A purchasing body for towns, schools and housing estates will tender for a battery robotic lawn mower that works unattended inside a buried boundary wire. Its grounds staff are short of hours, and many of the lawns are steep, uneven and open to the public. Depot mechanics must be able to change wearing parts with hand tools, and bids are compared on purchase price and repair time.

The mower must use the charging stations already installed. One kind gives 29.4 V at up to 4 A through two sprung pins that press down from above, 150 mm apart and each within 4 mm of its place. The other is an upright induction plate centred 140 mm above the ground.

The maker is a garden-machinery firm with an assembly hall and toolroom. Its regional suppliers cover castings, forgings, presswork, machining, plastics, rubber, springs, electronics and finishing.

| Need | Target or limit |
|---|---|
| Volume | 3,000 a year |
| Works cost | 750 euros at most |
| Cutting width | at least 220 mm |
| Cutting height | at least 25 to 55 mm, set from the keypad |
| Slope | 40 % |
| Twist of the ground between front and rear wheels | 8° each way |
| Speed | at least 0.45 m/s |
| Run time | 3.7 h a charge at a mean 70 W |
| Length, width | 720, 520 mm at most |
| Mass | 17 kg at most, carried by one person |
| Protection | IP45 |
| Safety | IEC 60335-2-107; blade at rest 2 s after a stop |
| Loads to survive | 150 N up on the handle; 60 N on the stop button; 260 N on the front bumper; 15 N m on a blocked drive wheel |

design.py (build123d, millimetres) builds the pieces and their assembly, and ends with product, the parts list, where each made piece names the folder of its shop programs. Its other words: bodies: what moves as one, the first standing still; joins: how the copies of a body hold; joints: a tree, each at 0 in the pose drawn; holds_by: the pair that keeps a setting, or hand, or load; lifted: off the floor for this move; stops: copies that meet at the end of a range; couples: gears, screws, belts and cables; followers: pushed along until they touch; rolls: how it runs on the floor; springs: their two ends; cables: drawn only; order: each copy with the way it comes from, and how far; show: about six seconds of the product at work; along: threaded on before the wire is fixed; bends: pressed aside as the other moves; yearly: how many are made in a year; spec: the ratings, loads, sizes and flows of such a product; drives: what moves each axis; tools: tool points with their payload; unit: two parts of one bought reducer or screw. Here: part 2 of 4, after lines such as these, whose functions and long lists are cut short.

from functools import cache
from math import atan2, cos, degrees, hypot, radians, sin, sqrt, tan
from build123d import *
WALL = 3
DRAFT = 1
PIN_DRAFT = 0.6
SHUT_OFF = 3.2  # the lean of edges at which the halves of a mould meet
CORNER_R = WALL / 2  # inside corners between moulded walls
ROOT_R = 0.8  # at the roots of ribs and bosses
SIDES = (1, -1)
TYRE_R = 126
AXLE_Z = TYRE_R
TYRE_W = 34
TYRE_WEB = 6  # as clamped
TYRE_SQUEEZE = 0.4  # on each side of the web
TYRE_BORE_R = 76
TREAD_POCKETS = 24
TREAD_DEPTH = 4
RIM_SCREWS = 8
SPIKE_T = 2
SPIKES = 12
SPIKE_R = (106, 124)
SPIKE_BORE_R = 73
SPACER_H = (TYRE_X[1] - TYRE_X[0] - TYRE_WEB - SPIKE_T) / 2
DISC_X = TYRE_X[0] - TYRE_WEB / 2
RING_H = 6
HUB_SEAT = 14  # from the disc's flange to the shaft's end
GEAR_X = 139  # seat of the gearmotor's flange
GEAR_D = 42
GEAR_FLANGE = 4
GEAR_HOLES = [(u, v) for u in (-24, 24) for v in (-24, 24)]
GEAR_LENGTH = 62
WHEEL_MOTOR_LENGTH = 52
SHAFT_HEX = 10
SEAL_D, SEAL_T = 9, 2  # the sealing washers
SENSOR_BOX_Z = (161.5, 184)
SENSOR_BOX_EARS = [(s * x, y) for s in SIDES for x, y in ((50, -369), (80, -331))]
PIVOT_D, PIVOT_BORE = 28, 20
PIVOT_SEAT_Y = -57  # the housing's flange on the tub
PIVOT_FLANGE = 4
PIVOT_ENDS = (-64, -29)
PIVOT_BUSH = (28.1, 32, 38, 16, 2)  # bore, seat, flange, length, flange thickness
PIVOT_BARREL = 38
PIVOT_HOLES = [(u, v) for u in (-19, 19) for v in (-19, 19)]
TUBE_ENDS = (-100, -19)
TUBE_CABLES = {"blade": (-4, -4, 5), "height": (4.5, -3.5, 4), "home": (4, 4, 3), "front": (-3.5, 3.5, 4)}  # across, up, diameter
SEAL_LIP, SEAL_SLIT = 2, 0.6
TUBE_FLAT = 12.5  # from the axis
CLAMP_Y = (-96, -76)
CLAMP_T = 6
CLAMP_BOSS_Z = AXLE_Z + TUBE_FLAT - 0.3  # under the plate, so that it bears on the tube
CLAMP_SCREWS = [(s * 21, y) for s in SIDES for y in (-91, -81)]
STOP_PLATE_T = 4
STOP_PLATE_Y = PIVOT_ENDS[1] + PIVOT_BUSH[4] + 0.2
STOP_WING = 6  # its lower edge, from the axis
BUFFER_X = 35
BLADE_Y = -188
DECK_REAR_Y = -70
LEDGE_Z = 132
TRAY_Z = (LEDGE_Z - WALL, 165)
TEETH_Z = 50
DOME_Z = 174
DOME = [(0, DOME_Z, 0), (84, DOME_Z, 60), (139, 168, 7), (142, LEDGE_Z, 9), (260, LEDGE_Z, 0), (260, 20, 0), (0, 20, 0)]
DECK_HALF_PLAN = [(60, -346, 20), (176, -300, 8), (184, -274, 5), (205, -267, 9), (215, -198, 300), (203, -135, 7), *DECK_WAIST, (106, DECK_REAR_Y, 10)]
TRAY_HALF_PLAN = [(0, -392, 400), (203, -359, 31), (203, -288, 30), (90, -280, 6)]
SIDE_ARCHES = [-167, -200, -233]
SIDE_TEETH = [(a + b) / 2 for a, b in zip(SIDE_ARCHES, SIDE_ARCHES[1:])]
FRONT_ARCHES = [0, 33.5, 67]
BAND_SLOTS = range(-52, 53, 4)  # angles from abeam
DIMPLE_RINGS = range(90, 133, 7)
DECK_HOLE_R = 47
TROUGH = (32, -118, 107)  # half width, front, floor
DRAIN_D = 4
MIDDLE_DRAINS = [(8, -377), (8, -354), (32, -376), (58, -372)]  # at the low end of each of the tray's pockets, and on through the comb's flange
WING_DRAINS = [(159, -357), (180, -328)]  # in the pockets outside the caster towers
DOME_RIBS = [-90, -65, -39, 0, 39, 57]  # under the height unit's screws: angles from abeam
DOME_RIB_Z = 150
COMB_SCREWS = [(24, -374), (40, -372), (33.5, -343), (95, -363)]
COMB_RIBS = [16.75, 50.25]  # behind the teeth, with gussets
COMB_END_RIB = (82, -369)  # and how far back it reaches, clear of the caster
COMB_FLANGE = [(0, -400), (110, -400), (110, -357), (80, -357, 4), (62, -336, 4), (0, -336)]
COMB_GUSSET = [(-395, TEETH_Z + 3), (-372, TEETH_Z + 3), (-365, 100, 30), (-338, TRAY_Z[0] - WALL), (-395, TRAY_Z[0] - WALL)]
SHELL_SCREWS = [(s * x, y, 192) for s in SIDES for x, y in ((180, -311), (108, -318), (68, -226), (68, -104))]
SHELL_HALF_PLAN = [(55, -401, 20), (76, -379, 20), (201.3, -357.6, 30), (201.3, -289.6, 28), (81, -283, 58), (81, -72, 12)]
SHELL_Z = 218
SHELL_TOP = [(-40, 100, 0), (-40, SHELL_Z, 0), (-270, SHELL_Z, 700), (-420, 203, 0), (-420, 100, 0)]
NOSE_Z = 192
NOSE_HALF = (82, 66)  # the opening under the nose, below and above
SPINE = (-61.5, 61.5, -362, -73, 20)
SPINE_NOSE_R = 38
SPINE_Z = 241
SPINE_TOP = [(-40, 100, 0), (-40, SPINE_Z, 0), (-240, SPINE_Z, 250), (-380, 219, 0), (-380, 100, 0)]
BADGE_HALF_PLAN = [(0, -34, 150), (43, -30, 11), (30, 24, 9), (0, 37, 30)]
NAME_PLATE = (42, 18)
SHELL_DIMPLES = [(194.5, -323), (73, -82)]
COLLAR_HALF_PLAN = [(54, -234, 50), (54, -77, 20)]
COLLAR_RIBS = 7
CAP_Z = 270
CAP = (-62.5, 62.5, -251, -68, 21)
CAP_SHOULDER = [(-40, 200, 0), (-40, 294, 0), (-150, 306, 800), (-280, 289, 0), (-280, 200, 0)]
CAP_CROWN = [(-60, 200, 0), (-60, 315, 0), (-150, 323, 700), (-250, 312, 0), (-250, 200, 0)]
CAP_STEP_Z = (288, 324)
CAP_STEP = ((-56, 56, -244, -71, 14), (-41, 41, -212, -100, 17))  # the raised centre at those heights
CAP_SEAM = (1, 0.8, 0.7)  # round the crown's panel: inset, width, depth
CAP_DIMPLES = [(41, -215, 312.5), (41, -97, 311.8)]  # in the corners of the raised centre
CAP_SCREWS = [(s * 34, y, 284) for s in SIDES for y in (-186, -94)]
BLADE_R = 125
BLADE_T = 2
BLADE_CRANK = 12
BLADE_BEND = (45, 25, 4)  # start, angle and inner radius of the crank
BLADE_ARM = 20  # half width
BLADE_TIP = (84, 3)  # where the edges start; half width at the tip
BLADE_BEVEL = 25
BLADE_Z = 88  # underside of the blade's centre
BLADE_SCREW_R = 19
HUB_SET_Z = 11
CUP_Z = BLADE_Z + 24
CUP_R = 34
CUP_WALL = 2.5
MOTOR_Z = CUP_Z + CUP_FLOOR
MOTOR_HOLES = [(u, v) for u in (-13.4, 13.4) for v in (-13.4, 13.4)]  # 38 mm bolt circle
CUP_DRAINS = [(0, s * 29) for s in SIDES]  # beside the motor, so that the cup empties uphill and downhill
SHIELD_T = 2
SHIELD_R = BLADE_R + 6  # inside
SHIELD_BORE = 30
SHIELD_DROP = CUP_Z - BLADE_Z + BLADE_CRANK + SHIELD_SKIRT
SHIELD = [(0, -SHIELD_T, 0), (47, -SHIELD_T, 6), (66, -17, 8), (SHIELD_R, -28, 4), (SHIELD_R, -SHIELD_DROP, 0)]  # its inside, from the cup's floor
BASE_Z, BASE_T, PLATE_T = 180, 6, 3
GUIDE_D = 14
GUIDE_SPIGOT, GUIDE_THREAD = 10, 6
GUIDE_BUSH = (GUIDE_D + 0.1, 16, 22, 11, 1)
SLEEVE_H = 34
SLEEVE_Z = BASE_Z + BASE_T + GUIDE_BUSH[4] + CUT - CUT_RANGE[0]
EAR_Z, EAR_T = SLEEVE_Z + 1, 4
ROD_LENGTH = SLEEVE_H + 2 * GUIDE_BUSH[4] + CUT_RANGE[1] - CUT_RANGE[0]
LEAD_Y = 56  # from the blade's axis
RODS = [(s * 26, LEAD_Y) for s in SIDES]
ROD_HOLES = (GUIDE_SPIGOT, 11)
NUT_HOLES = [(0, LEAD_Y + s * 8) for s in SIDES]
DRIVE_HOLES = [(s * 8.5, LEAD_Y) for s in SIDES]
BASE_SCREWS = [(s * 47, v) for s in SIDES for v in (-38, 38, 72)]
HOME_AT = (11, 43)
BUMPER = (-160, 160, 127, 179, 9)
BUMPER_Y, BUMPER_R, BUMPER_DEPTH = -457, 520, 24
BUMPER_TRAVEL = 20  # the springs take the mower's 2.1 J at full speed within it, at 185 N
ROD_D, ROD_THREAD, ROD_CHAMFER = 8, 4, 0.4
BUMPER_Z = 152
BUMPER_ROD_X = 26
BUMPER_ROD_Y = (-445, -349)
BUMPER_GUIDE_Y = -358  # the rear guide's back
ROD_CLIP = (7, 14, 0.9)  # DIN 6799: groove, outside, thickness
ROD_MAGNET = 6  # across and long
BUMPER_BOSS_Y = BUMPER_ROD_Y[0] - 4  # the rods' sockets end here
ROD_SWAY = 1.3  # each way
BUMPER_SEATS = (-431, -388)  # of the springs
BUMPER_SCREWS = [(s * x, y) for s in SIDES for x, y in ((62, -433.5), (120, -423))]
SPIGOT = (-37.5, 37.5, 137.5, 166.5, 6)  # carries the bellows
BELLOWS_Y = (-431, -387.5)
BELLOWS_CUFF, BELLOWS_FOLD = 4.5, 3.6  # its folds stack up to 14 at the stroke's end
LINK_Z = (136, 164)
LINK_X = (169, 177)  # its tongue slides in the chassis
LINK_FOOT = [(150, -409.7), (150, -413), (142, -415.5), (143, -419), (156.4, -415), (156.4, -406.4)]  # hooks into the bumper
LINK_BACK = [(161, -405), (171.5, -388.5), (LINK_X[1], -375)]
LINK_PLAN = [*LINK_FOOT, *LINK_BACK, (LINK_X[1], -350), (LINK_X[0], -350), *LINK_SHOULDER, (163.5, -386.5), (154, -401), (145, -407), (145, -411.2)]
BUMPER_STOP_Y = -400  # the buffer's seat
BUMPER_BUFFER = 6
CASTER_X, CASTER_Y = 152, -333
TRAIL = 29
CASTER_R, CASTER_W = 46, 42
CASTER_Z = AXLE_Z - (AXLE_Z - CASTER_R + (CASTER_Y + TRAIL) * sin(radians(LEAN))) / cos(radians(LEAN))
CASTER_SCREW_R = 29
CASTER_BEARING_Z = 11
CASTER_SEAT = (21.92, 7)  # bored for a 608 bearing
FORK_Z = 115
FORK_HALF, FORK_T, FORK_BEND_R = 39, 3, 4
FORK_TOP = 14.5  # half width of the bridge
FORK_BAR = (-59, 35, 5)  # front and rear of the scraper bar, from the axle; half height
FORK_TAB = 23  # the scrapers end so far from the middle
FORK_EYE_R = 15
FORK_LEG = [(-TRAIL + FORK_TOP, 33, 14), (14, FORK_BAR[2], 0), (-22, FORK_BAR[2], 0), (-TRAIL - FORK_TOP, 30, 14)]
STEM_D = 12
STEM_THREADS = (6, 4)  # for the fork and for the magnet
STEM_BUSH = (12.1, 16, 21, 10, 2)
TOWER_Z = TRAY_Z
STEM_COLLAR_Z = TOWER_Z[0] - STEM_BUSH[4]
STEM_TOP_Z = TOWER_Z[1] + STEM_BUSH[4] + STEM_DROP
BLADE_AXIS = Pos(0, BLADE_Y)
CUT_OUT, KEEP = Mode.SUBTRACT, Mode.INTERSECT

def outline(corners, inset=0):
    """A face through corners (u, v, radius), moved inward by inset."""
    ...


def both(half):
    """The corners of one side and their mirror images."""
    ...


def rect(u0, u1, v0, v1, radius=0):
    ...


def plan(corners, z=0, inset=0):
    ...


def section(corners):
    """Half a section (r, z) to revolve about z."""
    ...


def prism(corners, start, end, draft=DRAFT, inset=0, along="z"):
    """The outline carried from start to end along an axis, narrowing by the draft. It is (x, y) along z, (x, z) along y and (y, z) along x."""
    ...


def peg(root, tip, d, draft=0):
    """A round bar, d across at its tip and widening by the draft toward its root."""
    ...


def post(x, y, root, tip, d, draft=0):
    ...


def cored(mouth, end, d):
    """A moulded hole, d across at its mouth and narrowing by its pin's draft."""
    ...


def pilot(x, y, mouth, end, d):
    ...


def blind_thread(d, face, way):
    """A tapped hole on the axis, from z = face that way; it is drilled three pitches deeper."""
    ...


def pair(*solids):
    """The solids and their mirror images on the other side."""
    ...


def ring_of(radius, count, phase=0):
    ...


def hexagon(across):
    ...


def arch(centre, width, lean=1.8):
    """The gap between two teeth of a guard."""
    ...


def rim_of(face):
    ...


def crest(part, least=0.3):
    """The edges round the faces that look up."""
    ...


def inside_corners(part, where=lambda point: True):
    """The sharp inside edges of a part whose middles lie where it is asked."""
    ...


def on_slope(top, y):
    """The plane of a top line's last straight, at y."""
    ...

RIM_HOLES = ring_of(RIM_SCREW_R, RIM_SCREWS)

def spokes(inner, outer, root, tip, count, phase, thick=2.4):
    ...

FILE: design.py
@cache
def make_tyre():
    half = [(TYRE_BORE_R, TYRE_WEB / 2 + TYRE_SQUEEZE), (100, TYRE_WEB / 2 + TYRE_SQUEEZE), (102, 8, 1.5), (109, 10, 4), (113, TYRE_W / 2, 2), (TYRE_R, TYRE_W / 2 - 1)]
    pocket = [(-11.5, 20), (-9.5, -1, 8), (9.5, -1, 8), (11.5, 20)]
    with BuildPart() as tyre:
        revolve(section([*half, *((c[0], -c[1], *c[2:]) for c in reversed(half))]), Axis.Z)
        for way in SIDES:  # pockets from both sides, staggered
            cutter = prism([(u, way * (v + 2.5), *r) for u, v, *r in pocket], TYRE_R - TREAD_DEPTH - 0.5, TYRE_R + 2, 0, along="y")
            add([Rot(0, 0, 360 / TREAD_POCKETS * (k + (way > 0) / 2)) * cutter for k in range(TREAD_POCKETS)], mode=CUT_OUT)
        add([post(x, y, -4, 4, 8.6) for x, y in RIM_HOLES], mode=CUT_OUT)
    return tyre.part


@cache
def make_spacer_ring():
    """Its plate lies on the tyre's web at z = 0; the posts pass through the web and limit the squeeze."""
    with BuildPart() as ring:
        revolve(section([(TYRE_BORE_R, 0), (98.6, 0), (98.3, SPACER_H), (96, SPACER_H), (95.7, WALL), (79, WALL), (78.7, SPACER_H), (TYRE_BORE_R + 0.3, SPACER_H)]), Axis.Z)
        fillet(inside_corners(ring.part), CORNER_R)
        add([solid for x, y in RIM_HOLES for solid in (post(x, y, 1, SPACER_H, 9, 1), post(x, y, 1, -TYRE_WEB, 8.2, 1))])
        add(spokes(78, 97, 1, SPACER_H - 1, RIM_SCREWS, 180 / RIM_SCREWS, 2))
        fillet(inside_corners(ring.part, lambda p: p.Z > 1), ROOT_R)
        add([pilot(x, y, SPACER_H, -TYRE_WEB, 5) for x, y in RIM_HOLES], mode=CUT_OUT)
    return ring.part


def spike_outline():
    root, tip = SPIKE_R
    return [p for k in range(SPIKES) for r, a in ((root, -6), (tip, -1), (tip, 1), (root, 6), (root - 4, 15)) for p in ring_of(r, 1, 360 * k / SPIKES + a)]


@cache
def make_spike_disc():
    with BuildPart() as disc:
        extrude(plan(spike_outline()), SPIKE_T)
        add([post(0, 0, 0, SPIKE_T, 2 * SPIKE_BORE_R), *(post(x, y, 0, SPIKE_T, 4.6) for x, y in RIM_HOLES)], mode=CUT_OUT)
    return disc.part


@cache
def make_outer_ring():
    bore = TYRE_BORE_R - 0.4
    with BuildPart() as ring:
        revolve(section([(99.6, 0), (99.4, 2), (96, RING_H), (81, RING_H), (bore, 1.5), (bore - 2.6, 1), (bore - 2.8, -7), (bore - 0.2, -7), (bore, 0), (81, 0), (82, WALL), (95, WALL), (96.5, 0)]), Axis.Z)
        add([post(x, y, WALL + 1, 0, 11, 1) for x, y in RIM_HOLES])
        add([solid for x, y in RIM_HOLES for solid in (post(x, y, -1, 4, 4.6), post(x, y, RING_H + 1, 2.6, 8.4, 1))], mode=CUT_OUT)
    return ring.part


@cache
def make_hub_cap():
    """Its soft skirt is squeezed 0.5 a side in the disc's bore."""
    with BuildPart() as cap:
        revolve(section([(0, 16), (18.7, 16, 2), (19.2, 0), (17.7, 0), (17.7, -3), (16.9, -8), (15.6, -8), (15.2, 13.4, 1), (0, 13.4)]), Axis.Z)
    return cap.part


# ---------------------------------------------------------------- roll pivot (z along it, forward)

def flanged_bush(bore, seat, flange, length, thick):
    with BuildPart() as bush:
        revolve(section([(bore / 2, -length), (seat / 2 - 0.4, -length), (seat / 2 + 0.02, 1 - length), (seat / 2 + 0.02, 0), (flange / 2, 0), (flange / 2, thick),
                         (bore / 2 + 0.4, thick), (bore / 2, thick - 0.4)]), Axis.Z)
    return bush.part


@cache
def make_pivot_bush():
    return flanged_bush(*PIVOT_BUSH)


PIVOT_FLANGE_D = 64
HOUSING_NOSE, HOUSING_TAIL = (PIVOT_SEAT_Y - y for y in PIVOT_ENDS)


@cache
def make_pivot_housing():
    seat, barrel = PIVOT_BUSH[1] / 2, PIVOT_BARREL / 2
    with BuildPart() as housing:
        revolve(section([(barrel - 0.5, HOUSING_TAIL), (barrel, HOUSING_TAIL + 0.5), (barrel, 0), (PIVOT_FLANGE_D / 2, 0), (PIVOT_FLANGE_D / 2, PIVOT_FLANGE), (barrel + 1, PIVOT_FLANGE),
                         (barrel + 1, HOUSING_NOSE), (seat + 0.5, HOUSING_NOSE), (seat, HOUSING_NOSE - 0.5), (seat, HOUSING_TAIL + 0.5), (seat + 0.5, HOUSING_TAIL)]), Axis.Z)
        add([post(u, v, 0, PIVOT_FLANGE, 4.5) for u, v in PIVOT_HOLES], mode=CUT_OUT)
    return housing.part


TUBE_LENGTH = TUBE_ENDS[1] - TUBE_ENDS[0]
CIRCLIP_Y = STOP_PLATE_Y + STOP_PLATE_T + 0.1
TUBE_SEAL_Y = PIVOT_ENDS[0] + PIVOT_BUSH[3] / 2
TUBE_GROOVES = [(TUBE_ENDS[1] - CIRCLIP_Y - 1.6, 1.6, 26.6), (TUBE_ENDS[1] - TUBE_SEAL_Y - 1.325, 2.65, 25)]  # DIN 471 circlip; O-ring 25 x 2
TUBE_FLATS = [(-1, TUBE_ENDS[1] - STOP_PLATE_Y + 0.1), (TUBE_ENDS[1] - CLAMP_Y[1] - 0.1, TUBE_ENDS[1] - CLAMP_Y[0] + 0.1)]


@cache
def make_pivot_tube():
    """From its rear end forward; the flats look along +y."""
    r, bore = PIVOT_D / 2, PIVOT_BORE / 2
    with BuildPart() as tube:
        revolve(section([(bore + 0.5, 0), (r - 0.5, 0), (r, 0.5), (r, TUBE_LENGTH - 0.5), (r - 0.5, TUBE_LENGTH), (bore + 0.5, TUBE_LENGTH), (bore, TUBE_LENGTH - 0.5), (bore, 0.5)]), Axis.Z)
        for start, width, d in TUBE_GROOVES:
            revolve(section(rect(d / 2, r + 1, start, start + width)), Axis.Z, mode=CUT_OUT)
        add([prism(rect(-r, r, TUBE_FLAT, r + 1), z0, z1, 0) for z0, z1 in TUBE_FLATS], mode=CUT_OUT)
    return tube.part


@cache
def make_cable_seal():
    """Plugs the tube's rear end. The cables go through the tube with their plugs on and into its slits, which the bore then squeezes shut."""
    r = PIVOT_BORE / 2
    with BuildPart() as seal:
        revolve(section([(0, -SEAL_LIP), (r + 2, -SEAL_LIP), (r + 2, 0), (r + 0.6, 0), (r + 0.6, 7), (r - 0.5, 10), (0, 10)]), Axis.Z)
        add([post(u, v, -SEAL_LIP, 10, d) for u, v, d in TUBE_CABLES.values()], mode=CUT_OUT)
        add([Plane((u, v, 0), (u, v, 0), (0, 0, 1)).location * prism(rect(0, r, -SEAL_SLIT / 2, SEAL_SLIT / 2), -SEAL_LIP, 10, 0) for u, v, _ in TUBE_CABLES.values()], mode=CUT_OUT)
    return seal.part


STOP_PLATE = both([(14, -22, 11), (23, -STOP_WING, 2), (BUFFER_X + 8, -STOP_WING, 2), (BUFFER_X + 8, STOP_WING, 2), (23, STOP_WING + 3, 4), (14, 22, 11)])


@cache
def make_stop_plate():
    with BuildPart() as plate:
        extrude(plan(STOP_PLATE), STOP_PLATE_T)
        with BuildSketch():
            Circle(PIVOT_D / 2 + 0.1)
            split(bisect_by=Plane.XZ.offset(-TUBE_FLAT - 0.1))
        extrude(amount=STOP_PLATE_T, mode=CUT_OUT)
    return plate.part


@cache
def make_clamp_plate():
    with BuildPart() as plate:
        extrude(plan(rect(-28, 28, *CLAMP_Y, 3)), CLAMP_T)
        add([post(x, y, 0, CLAMP_T, 4.5) for x, y in CLAMP_SCREWS], mode=CUT_OUT)
    return plate.part


# ---------------------------------------------------------------- front chassis

@cache
def dome(inset=0):
    """The deck's top: dome, band and ledge."""
    with BuildPart() as top:
        revolve(Plane.XZ * (outline(both(DOME[1:-1]), inset) & outline(rect(0, 300, 0, 300))), Axis.Z)
    return Pos(0, BLADE_Y) * top.part


@cache
def deck_body(inset=0):
    with BuildPart() as deck:
        add(prism(both(DECK_HALF_PLAN), TEETH_Z, 180, inset=inset))
        add(dome(inset), mode=KEEP)
    return deck.part


def dome_height(r):
    (r0, z0, _), (r1, z1, _) = DOME[1:3]
    return min(z0, z0 + (z1 - z0) * (r - r0) / (r1 - r0))


def skirt_openings():
    """The arches of the side guards, and the room for the casters and for the tub."""
    return [*pair(*(prism(arch(y, 25.5, SHUT_OFF), 196, 300, 0, along="x") for y in SIDE_ARCHES), post(CASTER_X, CASTER_Y, TEETH_Z - 6, 112, 153, SHUT_OFF)),
            prism(rect(-300, 300, -480, -275), TEETH_Z - 6, TRAY_Z[0], 3), prism(rect(-104, 104, -84, 40), TEETH_Z - 6, TROUGH[2] - WALL, 3)]


def deck_dimples():
    """(x, y, floor, width) of the blind dimples on one side."""
    on_dome = [(x, BLADE_Y + y, dome_height(r) - 1.2, 3.4) for r in DIMPLE_RINGS for a in BAND_SLOTS for x, y in ring_of(r, 1, a) if x > 85 and y > -82]
    on_ledge = [(200 - 6.5 * column, y, LEDGE_Z - 1.2, round(4 - 0.28 * row, 1))
                for column in range(6) for row in range(10 - column) if (y := -260 + 9 * row + 4.5 * (column % 2) - 1.2 * column)]
    return on_dome + on_ledge


def trough(grow):
    half, front, floor = TROUGH
    return prism(rect(-half - grow, half + grow, front - grow, DECK_REAR_Y - 5 + 3 * grow, 3 + grow), DOME_Z + (grow == 0) - (grow > 0) * 2, floor - grow, 0.5)


def tube_seat(front):
    """The pivot tube lies on the bottom of it."""
    return peg((0, PIVOT_ENDS[0], AXLE_Z + 0.15), (0, front, AXLE_Z + 0.15), PIVOT_D + 0.3)


def rod_ways():
    """A round hole in the rear guide and a slot in the front one, so that a bumper struck at one end rocks and doesn't jam."""
    half = ROD_D / 2 + 0.2
    return pair(peg((BUMPER_ROD_X, -386, BUMPER_Z), (BUMPER_ROD_X, BUMPER_GUIDE_Y + 3, BUMPER_Z), ROD_D + 0.3),
                prism(rect(BUMPER_ROD_X - half - ROD_SWAY, BUMPER_ROD_X + half + ROD_SWAY, BUMPER_Z - half, BUMPER_Z + half, 3.5), -394, -380, 0, along="y"))


@cache
def make_front_chassis(drilled=True):
    tray = both(TRAY_HALF_PLAN)
    rods = [(s * BUMPER_ROD_X, BUMPER_Z) for s in SIDES]
    combs = [(s * x, y) for s in SIDES for x, y in COMB_SCREWS]
    bases = [(x, BLADE_Y + y) for x, y in BASE_SCREWS]
    with BuildPart() as front:  # the wall under the shell's nose
        add(prism(tray, TRAY_Z[0], NOSE_Z - 0.3))
        add(prism(both([(NOSE_HALF[0] - 0.8, TRAY_Z[1]), (NOSE_HALF[1] - 0.8, NOSE_Z), (0, NOSE_Z + 1)]), -400, -360, 0, along="y"), mode=KEEP)
    with BuildPart() as beam:
        add([prism(tray, *TRAY_Z), front.part, prism(rect(*SPIGOT), -383, BELLOWS_Y[1] - BELLOWS_CUFF, along="y")])
        add(prism(tray, NOSE_Z, LEDGE_Z, 0.5, 2.9), mode=CUT_OUT)
        fillet(inside_corners(beam.part, lambda p: p.Z < LEDGE_Z + 1), CORNER_R)
    with BuildPart() as webs:  # a ring and ribs that carry the height unit to the dome's band
        add(post(0, 0, DOME_Z, DOME_RIB_Z, 2 * DECK_HOLE_R + 10, 0.5))
        add([Rot(0, 0, a) * prism(rect(DECK_HOLE_R, 141, -1.15, 1.15), DOME_Z, DOME_RIB_Z, 0.5) for a in sorted({b % 360 for a in DOME_RIBS for b in (a, 180 - a)})])
        add(post(0, 0, DOME_RIB_Z, DOME_Z, 2 * DECK_HOLE_R + 5.6, 0.5), mode=CUT_OUT)
    with BuildPart() as ribs:  # and those behind the teeth
        add([BLADE_AXIS * webs.part, *(post(x, y, DOME_Z, DOME_Z - 12, 9, 1) for x, y in bases)])
        add(pair(*(prism(rect(201, 215, y - 1.5, y + 1.5), LEDGE_Z, TEETH_Z + 2, 0.5) for y in SIDE_TEETH)))
        add(deck_body(1), mode=KEEP)
    with BuildPart() as room:  # the blade chamber
        add(deck_body(WALL))
        add(trough(WALL), mode=CUT_OUT)
    with BuildPart() as chassis:
        add([deck_body(), beam.part])
        add(room.part, mode=CUT_OUT)
        fillet(inside_corners(chassis.part, lambda p: room.part.is_inside(p, 0.01)), CORNER_R)
        add(ribs.part)
        fillet(inside_corners(chassis.part, lambda p: abs(p.Z - DOME_RIB_Z) > 0.01 and room.part.is_inside(p, 0.01)), ROOT_R)
        add([*skirt_openings(), trough(0), post(0, BLADE_Y, DOME_Z + 1, DOME_Z - 5, 2 * DECK_HOLE_R, 1)], mode=CUT_OUT)
        fillet(inside_corners(chassis.part, lambda p: abs(p.Z - TROUGH[2]) < 0.01), CORNER_R)
        # saddles, collar and screw bosses for the pivot tube; the trough's drain
        add([prism(rect(-TROUGH[0] - 1, TROUGH[0] + 1, y - 1.6, y + 1.6), TROUGH[2] - 1, AXLE_Z - 3, 0.5) for y in sorted({y for _, y in CLAMP_SCREWS})])
        add(peg((0, DECK_REAR_Y - 3.5, AXLE_Z), (0, PIVOT_ENDS[0] - PIVOT_BUSH[4], AXLE_Z), 36, 2))
        fillet(inside_corners(chassis.part, lambda p: p.Y > TROUGH[1] and abs(p.X) < TROUGH[0]), ROOT_R)
        add([post(x, y, TROUGH[2] - 1, CLAMP_BOSS_Z, 8.4, 0.5) for x, y in CLAMP_SCREWS])
        add([prism(rect(x - 2.6, x + 2.6, y, DECK_REAR_Y - 4), TROUGH[2] - 1, CLAMP_BOSS_Z, 0.5) for x, y in CLAMP_SCREWS[::2]])
        add(post(0, TROUGH[1] + 4, TROUGH[2] + 2, TROUGH[2] - WALL - 1, DRAIN_D, 1), mode=CUT_OUT)
        # caster towers with their ribs, screw wells and posts
        add(pair(post(CASTER_X, CASTER_Y, *TOWER_Z, 22, 1), prism(rect(120, 201, CASTER_Y - 1.2, CASTER_Y + 1.2), LEDGE_Z - 1, 156, 0.5),
                 prism(rect(CASTER_X - 1.2, CASTER_X + 1.2, -365.5, -286.5), LEDGE_Z - 1, 156, 0.5)))
        feet = [(x, y, z, LEDGE_Z - 1 if y < -280 else dome_height(hypot(x, y - BLADE_Y)) - 1.5) for x, y, z in SHELL_SCREWS]
        add([post(x, y, foot, z, 14, 0.5) for x, y, z, foot in feet])
        add([*(post(x, y, LEDGE_Z - 1, SENSOR_BOX_Z[0], 6, 0.5) for x, y in SENSOR_BOX_EARS), *(post(x, y, LEDGE_Z - 1, LEDGE_Z + 10, 8.5, 1) for x, y in combs),
             *(post(x, y, DOME_Z - 2, BASE_Z, 9, 1) for x, y in bases)])
        add(pair(*((prism(rect(x - 1.1, x + 1.1, -395, -310), LEDGE_Z - 1, LEDGE_Z + 10, 0.5) & prism(tray, *TRAY_Z, inset=1.5)) - dome(1.5) for x in COMB_RIBS)))  # over the combs' gussets
        # the bumper's guides and the spigot of its bellows
        add(prism(rect(-38, 38, BUMPER_GUIDE_Y - 4, BUMPER_GUIDE_Y), LEDGE_Z - 1, BUMPER_Z + 8.5, 0.5))
        add(prism(rect(*SPIGOT), -396, -387, inset=2.5, along="y"), mode=CUT_OUT)
        add(peg((0, -386, BUMPER_Z), (0, BUMPER_STOP_Y, BUMPER_Z), 10, 1))
        fillet(inside_corners(chassis.part, lambda p: p.Z > (TRAY_Z[0] + 1 if p.Y < TROUGH[1] else DOME_RIB_Z) and not room.part.is_inside(p, 0.01)), ROOT_R)
        add([peg((x, BUMPER_GUIDE_Y - 2, z), (x, BUMPER_GUIDE_Y, z), 14, 2) for x, z in rods])
        add([prism(rect(x - 8.5, x + 8.5, z - 8.5, z + 8.5, 7.5), -385, BUMPER_SEATS[1], 2, along="y") for x, z in rods])
        add([peg((0, BUMPER_STOP_Y, BUMPER_Z), (0, -387, BUMPER_Z), 5, 1), *rod_ways()], mode=CUT_OUT)
        add(pair(prism(rect(LINK_X[0] - 0.6, LINK_X[1] + 0.6, -368, -355), TRAY_Z[1] + 1, LINK_Z[0] - 0.3, 0.5)), mode=CUT_OUT)
        add(pair(*(post(x, y, LEDGE_Z + 1, TRAY_Z[0] - 1, DRAIN_D, 1) for x, y in MIDDLE_DRAINS + WING_DRAINS)), mode=CUT_OUT)
        add(tube_seat(TUBE_ENDS[0]), mode=CUT_OUT)
        add(pair(post(CASTER_X, CASTER_Y, *TOWER_Z, STEM_BUSH[1]) if drilled else pilot(CASTER_X, CASTER_Y, *TOWER_Z, STEM_BUSH[1] - 0.5)), mode=CUT_OUT)
        add([solid for x, y, z, foot in feet for solid in (post(x, y, foot - 4, z - WALL, 9.6, 0.5), post(x, y, z - 4, z, 4.6))], mode=CUT_OUT)
        add([*(pilot(x, y, CLAMP_BOSS_Z, TROUGH[2] + 1, 3.4) for x, y in CLAMP_SCREWS), *(pilot(x, y, SENSOR_BOX_Z[0], SENSOR_BOX_Z[0] - 18, 2.3) for x, y in SENSOR_BOX_EARS),
             *(pilot(x, y, TRAY_Z[0], LEDGE_Z + 8.2, 3.4) for x, y in combs), *(pilot(x, y, BASE_Z, DOME_Z - 10, 3.4) for x, y in bases)], mode=CUT_OUT)
        slot = prism([(140.2, 147), (144, 146), (144, 172), (133, 172), (133, 167.4), (138.2, 166, 3)], -3, 3, 0, along="y").moved(Pos(-0.8, 0))
        slot &= prism(rect(130, 146, -2.4, 2.4), 173, 145, PIN_DRAFT)
        add(pair(*(Pos(0, BLADE_Y) * Rot(0, 0, a) * slot for a in BAND_SLOTS if a > -36)), mode=CUT_OUT)
        add(pair(*(Pos(x, y) * prism(hexagon(across), floor, floor + 3, 0) for x, y, floor, across in deck_dimples())), mode=CUT_OUT)
    return chassis.part


@cache
def make_comb_left():
    tray = both(TRAY_HALF_PLAN)
    face = [(0.9, TEETH_Z), (85, TEETH_Z), (88, 80, 40), (102, 104, 20), (104, TRAY_Z[0]), (0.15, TRAY_Z[0])]
    with BuildPart() as room:
        add(prism(tray, TEETH_Z, TRAY_Z[0] - WALL, 0.8, 4.7))
        fillet(crest(room.part), CORNER_R)
        add(prism(rect(COMB_END_RIB[0] - 1.5, COMB_END_RIB[0] + 1.5, -395, COMB_END_RIB[1]), TRAY_Z[0], TEETH_Z + 3, 0.5), mode=CUT_OUT)
        add([prism(COMB_GUSSET, x - 2, x + 2, 0, along="x") & prism(rect(x - 1.5, x + 1.5, -395, -330), TRAY_Z[0], TEETH_Z, 0.5) for x in COMB_RIBS], mode=CUT_OUT)
    with BuildPart() as comb:
        add(prism(tray, TRAY_Z[0], TEETH_Z, 0.8, 1.5))
        add(room.part, mode=CUT_OUT)
        add(prism(face, -400, -330, 0, along="y"), mode=KEEP)
        add(prism(COMB_FLANGE, TEETH_Z, TRAY_Z[0], 0), mode=KEEP)
        fillet(inside_corners(comb.part), ROOT_R)
        add([prism(arch(x, 25), -400, -360, 0, along="y") for x in FRONT_ARCHES], mode=CUT_OUT)
        add([post(x, y, TRAY_Z[0] - 4, TRAY_Z[0], 4.6) for x, y in COMB_SCREWS], mode=CUT_OUT)
        add([post(x, y, TRAY_Z[0] - 4, TRAY_Z[0], DRAIN_D + 1, 1) for x, y in MIDDLE_DRAINS], mode=CUT_OUT)
    return comb.part


@cache
def make_comb_right():
    with BuildPart() as comb:
        add(make_comb_left())
        mirror(about=Plane.YZ, mode=Mode.REPLACE)
    return comb.part


# ---------------------------------------------------------------- shell and turret

def crowned(corners, start, top, draft, inset, radius):
    """A drafted outline under a top line, with a round edge."""
    with BuildPart() as body:
        add(prism(corners, start, max(c[1] for c in top) + 5, draft, inset))
        add(prism(top, -220, 220, 0, inset, "x"), mode=KEEP)
        fillet(crest(body.part), max(radius - inset, CORNER_R))
    return body.part


def spine_plan():
    x0, x1, front, rear, radius = SPINE
    return both([(x1, front, SPINE_NOSE_R), (x1, rear - 1.5, radius)])


def nose_opening():
    return prism(both([(NOSE_HALF[0] + 3, TRAY_Z[1] - 5), (NOSE_HALF[1], NOSE_Z, 4)]), -480, -365, 0, along="y")


TURRET_OPENING = both([(22, -214, 12), (22, -175, 4), (41, -170, 6), (41, -106, 6), (22, -104, 4), (22, -88, 8)])

@cache
def make_front_shell():
    wing, collar = both(SHELL_HALF_PLAN), both(COLLAR_HALF_PLAN)
    with BuildPart() as rib:  # meets the chassis' wall under the nose
        add(prism(both(TRAY_HALF_PLAN), SHELL_Z, NOSE_Z, 0.5, 0.8))
        add(prism(both(TRAY_HALF_PLAN), NOSE_Z, SHELL_Z, 0.5, 3), mode=CUT_OUT)
        add(prism(rect(-74, 74, -400, -370), NOSE_Z, SHELL_Z, 0), mode=KEEP)
    with BuildPart() as room:
        add([crowned(wing, TRAY_Z[1], SHELL_TOP, DRAFT, WALL, 4.5), crowned(spine_plan(), 200, SPINE_TOP, 2, WALL, 4.5)])
        add([rib.part, *(post(x, y, SHELL_Z, z, 8.5, 0.5) for x, y, z in SHELL_SCREWS)], mode=CUT_OUT)
    with BuildPart() as lip:  # locates the collar
        add(prism(collar, SPINE_Z - 1, SPINE_Z + 4, inset=3.7))
        add(prism(collar, SPINE_Z + 5, SPINE_Z - 2, inset=5.6), mode=CUT_OUT)
    with BuildPart() as shell:
        add([crowned(wing, TRAY_Z[1], SHELL_TOP, DRAFT, 0, 4.5), crowned(spine_plan(), 200, SPINE_TOP, 2, 0, 4.5)])
        fillet(inside_corners(shell.part), CORNER_R)
        add(room.part, mode=CUT_OUT)
        add([lip.part, *(post(x, y, SPINE_Z - 1, z, 13, 1) for x, y, z in CAP_SCREWS)])
        fillet(inside_corners(shell.part, lambda p: p.Y > -370), ROOT_R)
        add([dome(-0.3), nose_opening(), prism(TURRET_OPENING, SPINE_Z + 0.5, SPINE_Z - 6)], mode=CUT_OUT)
        add([pilot(x, y, z, min(SHELL_Z, on_slope(SHELL_TOP, y).origin.Z) - 2.2, 3.4) for x, y, z in SHELL_SCREWS], mode=CUT_OUT)
        add(pair(*(post(x, y, min(SHELL_Z, on_slope(SHELL_TOP, y).origin.Z) - 1.4, SHELL_Z + 1, 3) for x, y in SHELL_DIMPLES)), mode=CUT_OUT)
        add([solid for x, y, z in CAP_SCREWS for solid in (post(x, y, SPINE_Z - 6, z - WALL, 8.4, 1), post(x, y, z - 4, z, 3.9))], mode=CUT_OUT)
    return shell.part


@cache
def make_badge():
    with BuildPart() as badge:
        add(prism(both(BADGE_HALF_PLAN), 0, 4, 10))
        fillet(crest(badge.part), 1.5)
    return badge.part


@cache
def make_name_plate():
    with BuildPart() as plate:
        extrude(plan(rect(-NAME_PLATE[0] / 2, NAME_PLATE[0] / 2, -NAME_PLATE[1] / 2, NAME_PLATE[1] / 2, 4)), 0.5)
    return plate.part


COLLAR_FLANGE = 2.5


@cache
def make_collar():
    collar = both(COLLAR_HALF_PLAN)
    pitch = (CAP_Z - SPINE_Z) / COLLAR_RIBS
    with BuildPart() as sleeve:
        loft([plan(collar, SPINE_Z + k * pitch / 2, 1.1 * (1 - k % 2)) for k in range(2 * COLLAR_RIBS + 1)], ruled=True)
        extrude(plan(rect(*CAP), CAP_Z, 3.1), COLLAR_FLANGE)
        add(prism(collar, CAP_Z + 4, SPINE_Z - 1, 0.5, 3.2), mode=CUT_OUT)
    return sleeve.part


def cap_body(inset):
    with BuildPart() as step:
        loft([plan(rect(*corners), z - inset, inset * 0.6) for corners, z in zip(CAP_STEP, CAP_STEP_Z)], ruled=True)
        add(prism(CAP_CROWN, -80, 80, 0, inset, "x"), mode=KEEP)
        fillet(crest(step.part, 0.9), CORNER_R if inset else 2)
    return [crowned(rect(*CAP), CAP_Z, CAP_SHOULDER, 2, inset, 3), step.part]


def cap_flutes():
    """Blind slots in the four slopes of the raised centre."""
    (low, high), (z0, z1) = CAP_STEP, CAP_STEP_Z

    def flute(foot, head, start):
        run = Vector(head) - Vector(foot)
        slope = Plane(Vector(foot) + run * (start + 0.77) / 2, run, run.cross(Vector(0, 0, 1).cross(run)))
        slot = slope.location * outline(rect(-run.length * (0.77 - start) / 2, run.length * (0.77 - start) / 2, -1.4, 1.4, 1.3))
        depth = 1.1 / abs(slope.z_dir.Z)
        return Solid.extrude(Pos(0, 0, -depth) * slot, (0, 0, depth + 1))

    return [*pair(*(flute((low[1], y, z0), (high[1], y, z1), 0.48) for y in range(-196, -115, 8))),
            *(flute((x, low[k], z0), (x, high[k], z1), 0.34) for k in (2, 3) for x in range(-27, 28, 9))]


@cache
def make_turret_cap():
    with BuildPart() as room:
        add(cap_body(2.7))
        add([post(x, y, 325, z, 7, 0.5) for x, y, z in CAP_SCREWS], mode=CUT_OUT)
        add(pair(*(prism(rect(55.5, 70, y - 1, y + 1), 310, CAP_Z + COLLAR_FLANGE, 0.5) for y in (-215, -160, -105))), mode=CUT_OUT)  # hold the collar down
    inset, width, depth = CAP_SEAM
    with BuildPart() as seam:
        add(prism(rect(*CAP_STEP[1]), 300, 330, 0, inset))
        add([prism(rect(*CAP_STEP[1]), 300, 330, 0, inset + width), prism(CAP_CROWN, -80, 80, 0, depth, "x")], mode=CUT_OUT)
    with BuildPart() as cap:
        add(cap_body(0))
        fillet(inside_corners(cap.part), CORNER_R)
        add(room.part, mode=CUT_OUT)
        fillet(inside_corners(cap.part), ROOT_R)
        add([pilot(x, y, z, z + 28.5, 2.9) for x, y, z in CAP_SCREWS], mode=CUT_OUT)
        add([*cap_flutes(), seam.part, *pair(*(post(x, y, z, 325, 3) for x, y, z in CAP_DIMPLES))], mode=CUT_OUT)
    return cap.part



EAR = both([(24, 10, 0), (39, 48, 14), (37, 70, 12)])


@cache
def make_motor_cup(drilled=True):
    """Die-cast, so that the motor's heat passes through its floor into the shield."""
    top, (rod_x, rod_y), sleeve_top = EAR_Z + EAR_T, RODS[0], SLEEVE_Z + SLEEVE_H
    spread = (top - CUP_Z) * tan(radians(DRAFT))
    with BuildPart() as cup:
        revolve(section([(0, CUP_Z - 6), (14.3, CUP_Z - 6), (14.5, CUP_Z, 0.5), (CUP_R, CUP_Z, 2), (CUP_R + spread, top), (0, top)]), Axis.Z)
        add(prism(EAR, EAR_Z, top, 1.5))
        fillet(cup.faces().filter_by(Plane.XY).filter_by_position(Axis.Z, EAR_Z - 0.1, EAR_Z + 0.1).edges().filter_by(lambda e: hypot(*tuple(e @ 0.5)[:2]) < CUP_R + spread), 1)
        add([post(x, y, EAR_Z, z, 21, 1) for x, y in RODS for z in (SLEEVE_Z, sleeve_top)])
        add(pair(prism([(21, top - 1), (rod_y - 9, top - 1), (rod_y - 9, sleeve_top - 6), (rod_y - 12, sleeve_top - 6)], rod_x - 2, rod_x + 2, 0, along="x")
                 & prism(rect(rod_x - 1.6, rod_x + 1.6, 10, 60), top - 1, top + 40)))
        bore = CUP_R - CUP_WALL
        revolve(section([(0, MOTOR_Z), (bore, MOTOR_Z, 1.5), (bore + (top + 40 - MOTOR_Z) * tan(radians(DRAFT)), top + 40), (0, top + 40)]), Axis.Z, mode=CUT_OUT)
        add([post(0, 0, CUP_Z - 6, MOTOR_Z, 25.1, 3), *(post(u, v, CUP_Z, MOTOR_Z, 4.5, 3) for u, v in MOTOR_HOLES),
             *(post(x, y, CUP_Z, MOTOR_Z + 1, DRAIN_D, 3) for x, y in CUP_DRAINS)], mode=CUT_OUT)
        add([post(x, y, SLEEVE_Z, sleeve_top, GUIDE_BUSH[1]) if drilled else post(x, y, SLEEVE_Z, sleeve_top, GUIDE_BUSH[1] - 2.5, 1.5) for x, y in RODS], mode=CUT_OUT)
        add([post(0, LEAD_Y, EAR_Z, top, 10.3, 3), *(post(x, y, EAR_Z, top, 3.3, 3) for x, y in NUT_HOLES), post(*HOME_AT, top, top - 2.5, 6.1, 3)], mode=CUT_OUT)
    return cup.part


@cache
def make_guide_bush():
    return flanged_bush(*GUIDE_BUSH)


SHIELD_KEY_HOLE, SHIELD_KEY_Z = 6, BLADE_Z + BLADE_T + HUB_SET_Z - CUP_Z  # for the key of the hub's set screw
SHIELD_DRIVER_HOLES = [(x, y - BLADE_Y, 10) for x, y, _ in SHELL_SCREWS if hypot(x, y - BLADE_Y) < SHIELD_R]  # under the shell's screws


@cache
def make_blade_shield():
    """Rides with the carriage, and walls the blade in all round at every cutting height. The blade's draught cools the motor through it."""
    inside = [*SHIELD[1:-1], (SHIELD_R, -60), (-SHIELD_R, -60), *((-r, z, bend) for r, z, bend in reversed(SHIELD[1:-1]))]
    with BuildPart() as shield:
        revolve(Plane.XZ * ((outline(inside, -SHIELD_T) - outline(inside)) & outline(rect(SHIELD_BORE / 2, 200, -SHIELD_DROP, 10))), Axis.Z)
        add([*(post(u, v, -SHIELD_T, 0, 4.5) for u, v in MOTOR_HOLES), *(post(x, y, -SHIELD_T, 0, DRAIN_D + 1) for x, y in CUP_DRAINS), peg((40, 0, SHIELD_KEY_Z), (BLADE_R, 0, SHIELD_KEY_Z), SHIELD_KEY_HOLE)], mode=CUT_OUT)
        add([post(x, y, -SHIELD_DROP, 0, d) for x, y, d in SHIELD_DRIVER_HOLES], mode=CUT_OUT)
    return shield.part


BASE_PLATE = both([(56, -48, 8), (56, 81, 8), (38, 81, 6), (38, 70, 4)])
BASE_HOLES = [(0, 0, 2 * CUP_R + 8), *((x, y, d) for (x, y), d in zip(RODS, ROD_HOLES)), *((x, y, 4.8) for x, y in BASE_SCREWS)]
BRIDGE = both([(38, 35, 6), (38, 70, 6)])


@cache
def make_base_plate():
    with BuildPart() as plate:
        extrude(plan(BASE_PLATE), BASE_T)
        add([post(x, y, 0, BASE_T, d) for x, y, d in BASE_HOLES], mode=CUT_OUT)
    return plate.part


BRIDGE_SLOT = [(-2.6, 74), (-2.6, LEAD_Y - 2.6, 2.5), (2.6, LEAD_Y - 2.6, 2.5), (2.6, 74)]
BRIDGE_HOLES = [*((x, y, d) for (x, y), d in zip(RODS, ROD_HOLES)), *((x, y, 3.4) for x, y in DRIVE_HOLES)]


@cache
def make_bridge():
    with BuildPart() as bridge:
        extrude(plan(BRIDGE), PLATE_T)
        extrude(plan(BRIDGE_SLOT), PLATE_T, mode=CUT_OUT)
        add([post(x, y, 0, PLATE_T, d) for x, y, d in (*BRIDGE_HOLES, (*HOME_AT, 5))], mode=CUT_OUT)
    return bridge.part


GUIDE_ENDS = (BASE_T - 0.5, PLATE_T - 0.5)  # lengths of the spigots
GUIDE_FIT = GUIDE_SPIGOT - 0.03


@cache
def make_guide_rod():
    r, spigot, low, high = GUIDE_D / 2, GUIDE_FIT / 2, -GUIDE_ENDS[0], ROD_LENGTH + GUIDE_ENDS[1]
    with BuildPart() as rod:
        revolve(section([(0, low), (spigot - ROD_CHAMFER, low), (spigot, low + ROD_CHAMFER), (spigot, 0), (r - ROD_CHAMFER, 0), (r, ROD_CHAMFER), (r, ROD_LENGTH - ROD_CHAMFER),
                         (r - ROD_CHAMFER, ROD_LENGTH), (spigot, ROD_LENGTH), (spigot, high - ROD_CHAMFER), (spigot - ROD_CHAMFER, high), (0, high)]), Axis.Z)
        add([blind_thread(GUIDE_THREAD, low, 1), blind_thread(GUIDE_THREAD, high, -1)], mode=CUT_OUT)
    return rod.part


BELLOWS_CUFF_Z = CUP_Z + 7


@cache
def make_deck_bellows():
    folds, top, foot, flange = 8, DOME_Z - 4, BELLOWS_CUFF_Z + 10, BASE_Z + 0.8
    waves = [(43.5 - 6 * (k % 2), top - (top - foot) * k / (2 * folds - 1)) for k in range(2 * folds)]
    with BuildPart() as bellows:
        revolve(section([(43.5, flange), *waves, (CUP_R, foot - 3), (CUP_R, BELLOWS_CUFF_Z), (CUP_R + 2, BELLOWS_CUFF_Z), (CUP_R + 2, foot - 3.8),
                         *((r + 2, z) for r, z in reversed(waves)), (45.5, DOME_Z), (51, DOME_Z), (51, flange)]), Axis.Z)
    return bellows.part


HUB_FLANGE = (50, 6)
HUB_NECK = (24, 20)  # runs in the cup's collar as a labyrinth
HUB_BORE = 8.02
HUB_PILOT = 12
SHAFT_END = 1.5  # above the hub's face


@cache
def make_blade_hub():
    with BuildPart() as hub:
        revolve(section([(2.25, -BLADE_T), (HUB_PILOT / 2 - 0.3, -BLADE_T), (HUB_PILOT / 2, 0.3 - BLADE_T), (HUB_PILOT / 2, 0), (HUB_FLANGE[0] / 2, 0), (HUB_FLANGE[0] / 2, HUB_FLANGE[1]),
                         (HUB_NECK[0] / 2, HUB_FLANGE[1]), (HUB_NECK[0] / 2, HUB_NECK[1] - 0.5), (HUB_NECK[0] / 2 - 0.5, HUB_NECK[1]), (HUB_BORE / 2 + 0.4, HUB_NECK[1]),
                         (HUB_BORE / 2, HUB_NECK[1] - 0.4), (HUB_BORE / 2, SHAFT_END), (2.25, SHAFT_END)]), Axis.Z)
        add([*(post(x, y, 0, HUB_FLANGE[1], 5) for x, y in ring_of(BLADE_SCREW_R, 4, 45)), peg((0, 0, HUB_SET_Z), (13, 0, HUB_SET_Z), 4)], mode=CUT_OUT)
    return hub.part


def blade_section():
    """One arm from the side: flat, cranked down, flat again."""
    start, angle, radius = BLADE_BEND
    foot, shift = start + BLADE_CRANK / tan(radians(angle)), BLADE_T * tan(radians(angle / 2))
    return [(0, 0), (start, 0, radius), (foot, -BLADE_CRANK, radius + BLADE_T), (BLADE_R, -BLADE_CRANK), (BLADE_R, BLADE_T - BLADE_CRANK),
            (foot + shift, BLADE_T - BLADE_CRANK, radius), (start + shift, BLADE_T, radius + BLADE_T), (0, BLADE_T)]


def blade_outline(tip=BLADE_R, shoulder=BLADE_TIP[0]):
    arm = [(BLADE_ARM, -BLADE_ARM, 12), (shoulder, -BLADE_ARM, 0), (tip, -BLADE_TIP[1], 0), (tip, BLADE_TIP[1], 0), (shoulder, BLADE_ARM, 0)]
    return [(x * c - y * s, x * s + y * c, r) for c, s in ((1, 0), (0, 1), (-1, 0), (0, -1)) for x, y, r in arm]


def blade_edges():
    """The eight cutting edges, with the steel on their left."""
    corners = [c[:2] for c in blade_outline()]
    return [(corners[k + i], corners[k + i + 1]) for k in range(0, 20, 5) for i in (1, 3)]


@cache
def make_blade():
    with BuildPart() as blade:
        add([Rot(0, 0, 90 * k) * prism(blade_section(), -38, 38, 0, along="y") for k in range(4)])
        add(prism(blade_outline(), -20, 10, 0), mode=KEEP)
        add([post(0, 0, 0, BLADE_T, HUB_PILOT + 0.2), *(post(x, y, 0, BLADE_T, 5.5) for x, y in ring_of(BLADE_SCREW_R, 4, 45))], mode=CUT_OUT)
        run = 2.2 / tan(radians(BLADE_BEVEL))
        for a, b in blade_edges():
            edge = Vector(b) - Vector(a)
            add(Plane((*a, 0.2 - BLADE_CRANK), edge, (0, 0, 1)).location * prism([(0, 0), (run, 2.2), (0, 2.2)], -9, edge.length + 9, 0, along="x"), mode=CUT_OUT)
    return blade.part


# ---------------------------------------------------------------- bumper

def bumper_arc(depth):
    """All that lies behind the bumper's face, less depth."""
    radius = BUMPER_R - depth
    side = BUMPER_Y + BUMPER_R - sqrt(radius ** 2 - 220 ** 2)
    with BuildPart() as arc:
        with BuildSketch(Plane.XY.offset(90)):
            with BuildLine():
                ThreePointArc((-220, side), (0, BUMPER_Y + depth), (220, side))
                Polyline((220, side), (220, -340), (-220, -340), (-220, side))
            make_face()
        extrude(amount=130)
    return arc.part


def bumper_body(inset):
    with BuildPart() as body:
        add(prism(rect(*BUMPER), -402, -470, 1.5, inset, "y"))
        add(bumper_arc(inset), mode=KEEP)
        fillet(rim_of(body.faces().sort_by(Axis.Y)[0]), 7 - inset)
    return body.part


@cache
def make_bumper_skin():
    with BuildPart() as room:
        add(bumper_body(WALL))
        add([peg((x, -470, BUMPER_Z), (x, y, BUMPER_Z), 7, 0.5) for x, y in BUMPER_SCREWS], mode=CUT_OUT)
    with BuildPart() as skin:
        add(bumper_body(0))
        add([room.part, bumper_arc(BUMPER_DEPTH)], mode=CUT_OUT)
        add([cored((x, y, BUMPER_Z), (x, y - 16, BUMPER_Z), 2.8) for x, y in BUMPER_SCREWS], mode=CUT_OUT)
    return skin.part


@cache
def make_bumper_back():
    rods, anvil = [s * BUMPER_ROD_X for s in SIDES], BUMPER_STOP_Y - BUMPER_BUFFER - BUMPER_TRAVEL
    with BuildPart() as ribs:  # carry a blow on one end to the rods
        add([prism(rect(-138, 138, BUMPER_Z + up - 1.5, BUMPER_Z + up + 1.5), -412, -452, 0.5, along="y") for up in (-5.6, 5.6)])
        add(bumper_arc(9), mode=KEEP)
        add(bumper_arc(BUMPER_DEPTH - 1), mode=CUT_OUT)
    with BuildPart() as back:
        add(prism(rect(BUMPER[0] + 0.5, BUMPER[1] - 0.5, *BUMPER[2:]), -402, -470, 1.5, WALL + 0.3, "y"))  # its ends leave room for the gate's scar
        add(bumper_arc(BUMPER_DEPTH - WALL), mode=KEEP)
        add(bumper_arc(BUMPER_DEPTH), mode=CUT_OUT)
        add([ribs.part, prism(rect(*SPIGOT), -434, BELLOWS_Y[0] + BELLOWS_CUFF, along="y")])
        add(prism(rect(*SPIGOT), -423, -432, inset=2.5, along="y"), mode=CUT_OUT)
        fillet(inside_corners(back.part), ROOT_R)
        add([peg((x, -434, BUMPER_Z), (x, y, BUMPER_Z), d, 1) for x in rods for y, d in ((BUMPER_BOSS_Y, 14.6), (BUMPER_SEATS[0], 17), (BUMPER_SEATS[0] + 3, 11.8))])  # socket, spring seat, spigot
        add([peg((x, y, BUMPER_Z), (x, y + 6, BUMPER_Z), 10) for x, y in BUMPER_SCREWS])
        add([*(peg((x, BUMPER_BOSS_Y, BUMPER_Z), (x, BUMPER_ROD_Y[0], BUMPER_Z), 4.5) for x in rods), *(peg((x, -427, BUMPER_Z), (x, BUMPER_ROD_Y[0], BUMPER_Z), ROD_D + 0.1, 0.5) for x in rods),
             *(peg((x, y - 1, BUMPER_Z), (x, y + 7, BUMPER_Z), 3.9) for x, y in BUMPER_SCREWS)], mode=CUT_OUT)
        add(peg((0, -435, BUMPER_Z), (0, anvil, BUMPER_Z), 10, 1))
        add(peg((0, -438, BUMPER_Z), (0, anvil - 2.5, BUMPER_Z), 5, 1), mode=CUT_OUT)
        add(pair(prism(rect(LINK_FOOT[0][0] - 0.1, 165, LINK_Z[0] - 0.2, LINK_Z[1] + 0.2), -422, -402, 0, along="y")), mode=CUT_OUT)
    return back.part


BUMPER_ROD_LENGTH = BUMPER_ROD_Y[1] - BUMPER_ROD_Y[0]
ROD_GROOVE = (BUMPER_GUIDE_Y - BUMPER_ROD_Y[0], 1)  # start and width


@cache
def make_bumper_rod():
    start, width = ROD_GROOVE
    with BuildPart() as rod:
        Cylinder(ROD_D / 2, BUMPER_ROD_LENGTH, align=(Align.CENTER, Align.CENTER, Align.MIN))
        chamfer(rod.edges().filter_by(GeomType.CIRCLE), ROD_CHAMFER)
        revolve(section(rect(ROD_CLIP[0] / 2, ROD_D, start, start + width)), Axis.Z, mode=CUT_OUT)
        add([blind_thread(ROD_THREAD, 0, 1), post(0, 0, BUMPER_ROD_LENGTH - ROD_MAGNET, BUMPER_ROD_LENGTH, ROD_MAGNET + 0.1)], mode=CUT_OUT)
    return rod.part


@cache
def make_bumper_bellows():
    folds, start, land = 7, BELLOWS_Y[0] + BELLOWS_CUFF, 0.3
    flank = (BELLOWS_Y[1] - BELLOWS_CUFF - start) / (2 * folds)
    crests, slope = [start + flank * (2 * k + 1) for k in range(folds)], degrees(atan2(BELLOWS_FOLD, flank - land))
    with BuildPart() as bellows:
        for inset, mode in ((-1.6, Mode.ADD), (0.2, CUT_OUT)):
            add(prism(rect(*SPIGOT), *BELLOWS_Y, 0, inset, "y"), mode=mode)
            add([prism(rect(*SPIGOT), y, y + way * (flank - land), slope, inset - BELLOWS_FOLD, "y") for y in crests for way in SIDES], mode=mode)
    return bellows.part


@cache
def make_bumper_link():
    """About its middle height; the right one is the left one turned over."""
    half = (LINK_Z[1] - LINK_Z[0]) / 2
    (x0, y0), (x1, y1), (x2, y2) = LINK_BACK
    groove = [(x0 - 1, y0 + 3), (x1 - 2.6, y1 + 0.8), (x2 - 2.6, y2 + 4), (x2 + 5, y2 + 4), (x1 + 8, y0 + 3)]
    with BuildPart() as link:
        extrude(plan(LINK_PLAN, -half), 2 * half)
        for z in (-10.5, 1.5):
            extrude(plan(groove, z), 9, mode=CUT_OUT)
    return link.part


# ---------------------------------------------------------------- casters

FORK_RISE = FORK_Z - CASTER_Z


@cache
def make_caster_fork():
    """About the axle: x along it, the swivel axis TRAIL ahead."""
    inner, outer = FORK_BEND_R, FORK_BEND_R + FORK_T
    front, rear, half = FORK_BAR
    side = FORK_HALF - FORK_T
    with BuildPart() as fork:
        add(prism([(-TRAIL + FORK_TOP, FORK_RISE), *FORK_LEG, (-TRAIL - FORK_TOP, FORK_RISE)], -FORK_HALF, FORK_HALF, 0, along="x"))
        add(peg((-FORK_HALF, 0, 0), (FORK_HALF, 0, 0), 2 * FORK_EYE_R))
        add(prism(both([(FORK_HALF, -20), (FORK_HALF, FORK_RISE, outer)]), -60, 40, 0, along="y"), mode=KEEP)
        add(prism(both([(side, -21), (side, FORK_RISE - FORK_T, inner)]), -60, 40, 0, along="y"), mode=CUT_OUT)
        add(pair(prism([(FORK_TAB, front), (FORK_HALF, front, outer), (FORK_HALF, rear, outer), (FORK_TAB, rear), (FORK_TAB, rear - FORK_T), (side, rear - FORK_T, inner),
                        (side, front + FORK_T, inner), (FORK_TAB, front + FORK_T)], -half, half, 0)))
        add([peg((-FORK_HALF, 0, 0), (FORK_HALF, 0, 0), 5.5), post(0, -TRAIL, FORK_RISE - 4, FORK_RISE, 6.6)], mode=CUT_OUT)
    return fork.part


STEM_LENGTH, STEM_COLLAR = STEM_TOP_Z - FORK_Z, (26, STEM_COLLAR_Z - FORK_Z)


@cache
def make_caster_stem():
    r, (collar, high) = STEM_D / 2, STEM_COLLAR
    with BuildPart() as stem:
        revolve(section([(0, 0), (collar / 2 - 0.4, 0), (collar / 2, 0.4), (collar / 2, high - 0.4), (collar / 2 - 0.4, high), (r, high), (r, STEM_LENGTH - 0.6), (r - 0.6, STEM_LENGTH), (0, STEM_LENGTH)]), Axis.Z)
        add([blind_thread(STEM_THREADS[0], 0, 1), blind_thread(STEM_THREADS[1], STEM_LENGTH, -1)], mode=CUT_OUT)
    return stem.part


@cache
def make_stem_bush():
    return flanged_bush(*STEM_BUSH)


AXLE_HALF = FORK_HALF - FORK_T
AXLE_SEAT = (8.008, 7.9, 19)  # under the bearings; beyond them; where the seat ends
AXLE_SHOULDER, AXLE_THREAD = 12, 5


@cache
def make_caster_axle():
    seat, end, seat_end = AXLE_SEAT
    half = [(0, AXLE_HALF), (end / 2 - 0.4, AXLE_HALF), (end / 2, AXLE_HALF - 0.4), (end / 2, seat_end + 0.5), (seat / 2, seat_end), (seat / 2, CASTER_BEARING_Z), (AXLE_SHOULDER / 2, CASTER_BEARING_Z)]
    with BuildPart() as axle:
        revolve(section([*half, *((r, -z) for r, z in reversed(half))]), Axis.Z)
        add([blind_thread(AXLE_THREAD, s * AXLE_HALF, -s) for s in SIDES], mode=CUT_OUT)
    return axle.part


@cache
def make_caster_half(bored=True):
    """Two of these, a quarter turn apart, make a wheel."""
    face, seat, floor = CASTER_W / 2, CASTER_BEARING_Z, CASTER_BEARING_Z + CASTER_SEAT[1]
    through, pilots = ring_of(CASTER_SCREW_R, 2), ring_of(CASTER_SCREW_R, 2, 90)
    with BuildPart() as half:
        revolve(section([(CASTER_R, 0), (CASTER_R - 0.2, 9, 50), (CASTER_R - 3.5, face, 4), (8, face), (8, seat), (13.7, seat), (14, face - WALL),
                         (CASTER_R - 6, face - WALL), (CASTER_R - 3.6, 8), (CASTER_R - 3.4, 0)]), Axis.Z)
        add([*(post(x, y, face - 1, 0, 10, 1) for x, y in through), *(post(x, y, face - 1, 0, 7, 1) for x, y in pilots)])
        add(spokes(12.5, CASTER_R - 4.6, face - 2.5, seat + 1, 4, 45, 2))
        add([solid for x, y in through for solid in (pilot(x, y, 0, face - 3, 4.2), post(x, y, face + 1, face - 3, 7, 1))], mode=CUT_OUT)
        add([pilot(x, y, 0, face - 3, 2.8) for x, y in pilots], mode=CUT_OUT)
        add(post(0, 0, seat, floor, CASTER_SEAT[0]) if bored else pilot(0, 0, seat, floor, CASTER_SEAT[0] - 0.5), mode=CUT_OUT)
    return half.part


# ---------------------------------------------------------------- bought parts

@cache
def round_part(*corners):
    with BuildPart() as part:
        revolve(section(list(corners)), Axis.Z)
    return part.part


def tube(outside, bore, length, start=0):
    return round_part(*rect(bore / 2, outside / 2, start, start + length))


def sealing_washer(d):
    """Under a wall, for a screw that comes from below."""
    return tube(SEAL_D, d + 0.1, SEAL_T, WALL)


@cache
def tapping_screw(d, length):
    head, high = 1.9 * d, 0.83 * d
    with BuildPart() as screw:
        revolve(section([(0, -length), (0.1 * d, -length), (d / 2, 0.8 * d - length), (d / 2, 0), (head / 2, 0), (head / 2, 0.55 * high), (0.32 * head, high), (0, high)]), Axis.Z)
        add([Rot(0, 0, a) * prism(rect(-d / 2, d / 2, -d / 9, d / 9), high / 2, high, 0) for a in (0, 90)], mode=CUT_OUT)
    return screw.part


@cache
def button_screw(d, length):
    head, high, key = {2.5: (4.7, 1.5, 1.5), 3: (5.7, 1.65, 2), 4: (7.6, 2.2, 2.5), 5: (9.5, 2.75, 3), 6: (10.5, 3.3, 4)}[d]
    with BuildPart() as screw:
        revolve(section([(0, -length), (d / 2, -length), (d / 2, 0), (head / 2, 0), (head / 2, 0.2 * high), (0.42 * head, 0.6 * high), (0.26 * head, high), (0, high)]), Axis.Z)
        add(prism(hexagon(key), 0.4 * high, high, 0), mode=CUT_OUT)
    return screw.part


@cache
def hex_part(across, bore, length):
    with BuildPart() as nut:
        extrude(plan(hexagon(across)), length)
        add(post(0, 0, 0, length, bore), mode=CUT_OUT)
    return nut.part


@cache
def o_ring(bore, cord):
    with BuildPart() as ring:
        Torus((bore + cord) / 2, cord / 2)
    return ring.part


def coil(spring):
    return tube(spring["outer"], spring["outer"] - 2 * spring["wire"], spring["fitted_length"])


GEAR_SHAFT_END = DISC_X + HUB_SEAT - GEAR_X


@cache
def make_gear_housing():
    with BuildPart() as gear:
        revolve(section([(3, -GEAR_LENGTH), (GEAR_D / 2, -GEAR_LENGTH), (GEAR_D / 2, 0), (17, 0), (17, 12), (14, 12), (14, -22), (18, -22), (18, 3 - GEAR_LENGTH), (3, 3 - GEAR_LENGTH)]), Axis.Z)
        extrude(plan(rect(-31, 31, -31, 31, 7)), GEAR_FLANGE)
        add([post(0, 0, -1, 6, 28), *(post(u, v, 0, GEAR_FLANGE, 4.5) for u, v in GEAR_HOLES)], mode=CUT_OUT)
    return gear.part


@cache
def make_gear_output():
    with BuildPart() as shaft:  # last planet carrier and wheel shaft
        add([post(0, 0, -42, -23, 35), post(0, 0, -23, GEAR_SHAFT_END - 22.5, 12), prism(hexagon(SHAFT_HEX), GEAR_SHAFT_END - 23, GEAR_SHAFT_END, 0)])
        add(post(0, 0, GEAR_SHAFT_END - 16, GEAR_SHAFT_END, 6), mode=CUT_OUT)
        revolve(section([(4.6, GEAR_SHAFT_END), (6, GEAR_SHAFT_END - 1.4), (6, GEAR_SHAFT_END)]), Axis.Z, mode=CUT_OUT)
    return shaft.part


def make_wheel_stator():
    rear = -GEAR_LENGTH - WHEEL_MOTOR_LENGTH
    return round_part((0, rear), (GEAR_D / 2 - 1, rear), (GEAR_D / 2, rear + 1), (GEAR_D / 2, -GEAR_LENGTH), (2.52, -GEAR_LENGTH), (2.52, -GEAR_LENGTH - 6), (12, -GEAR_LENGTH - 6),
                      (12, rear + 10), (2.52, rear + 10), (2.52, rear + 3), (0, rear + 3))
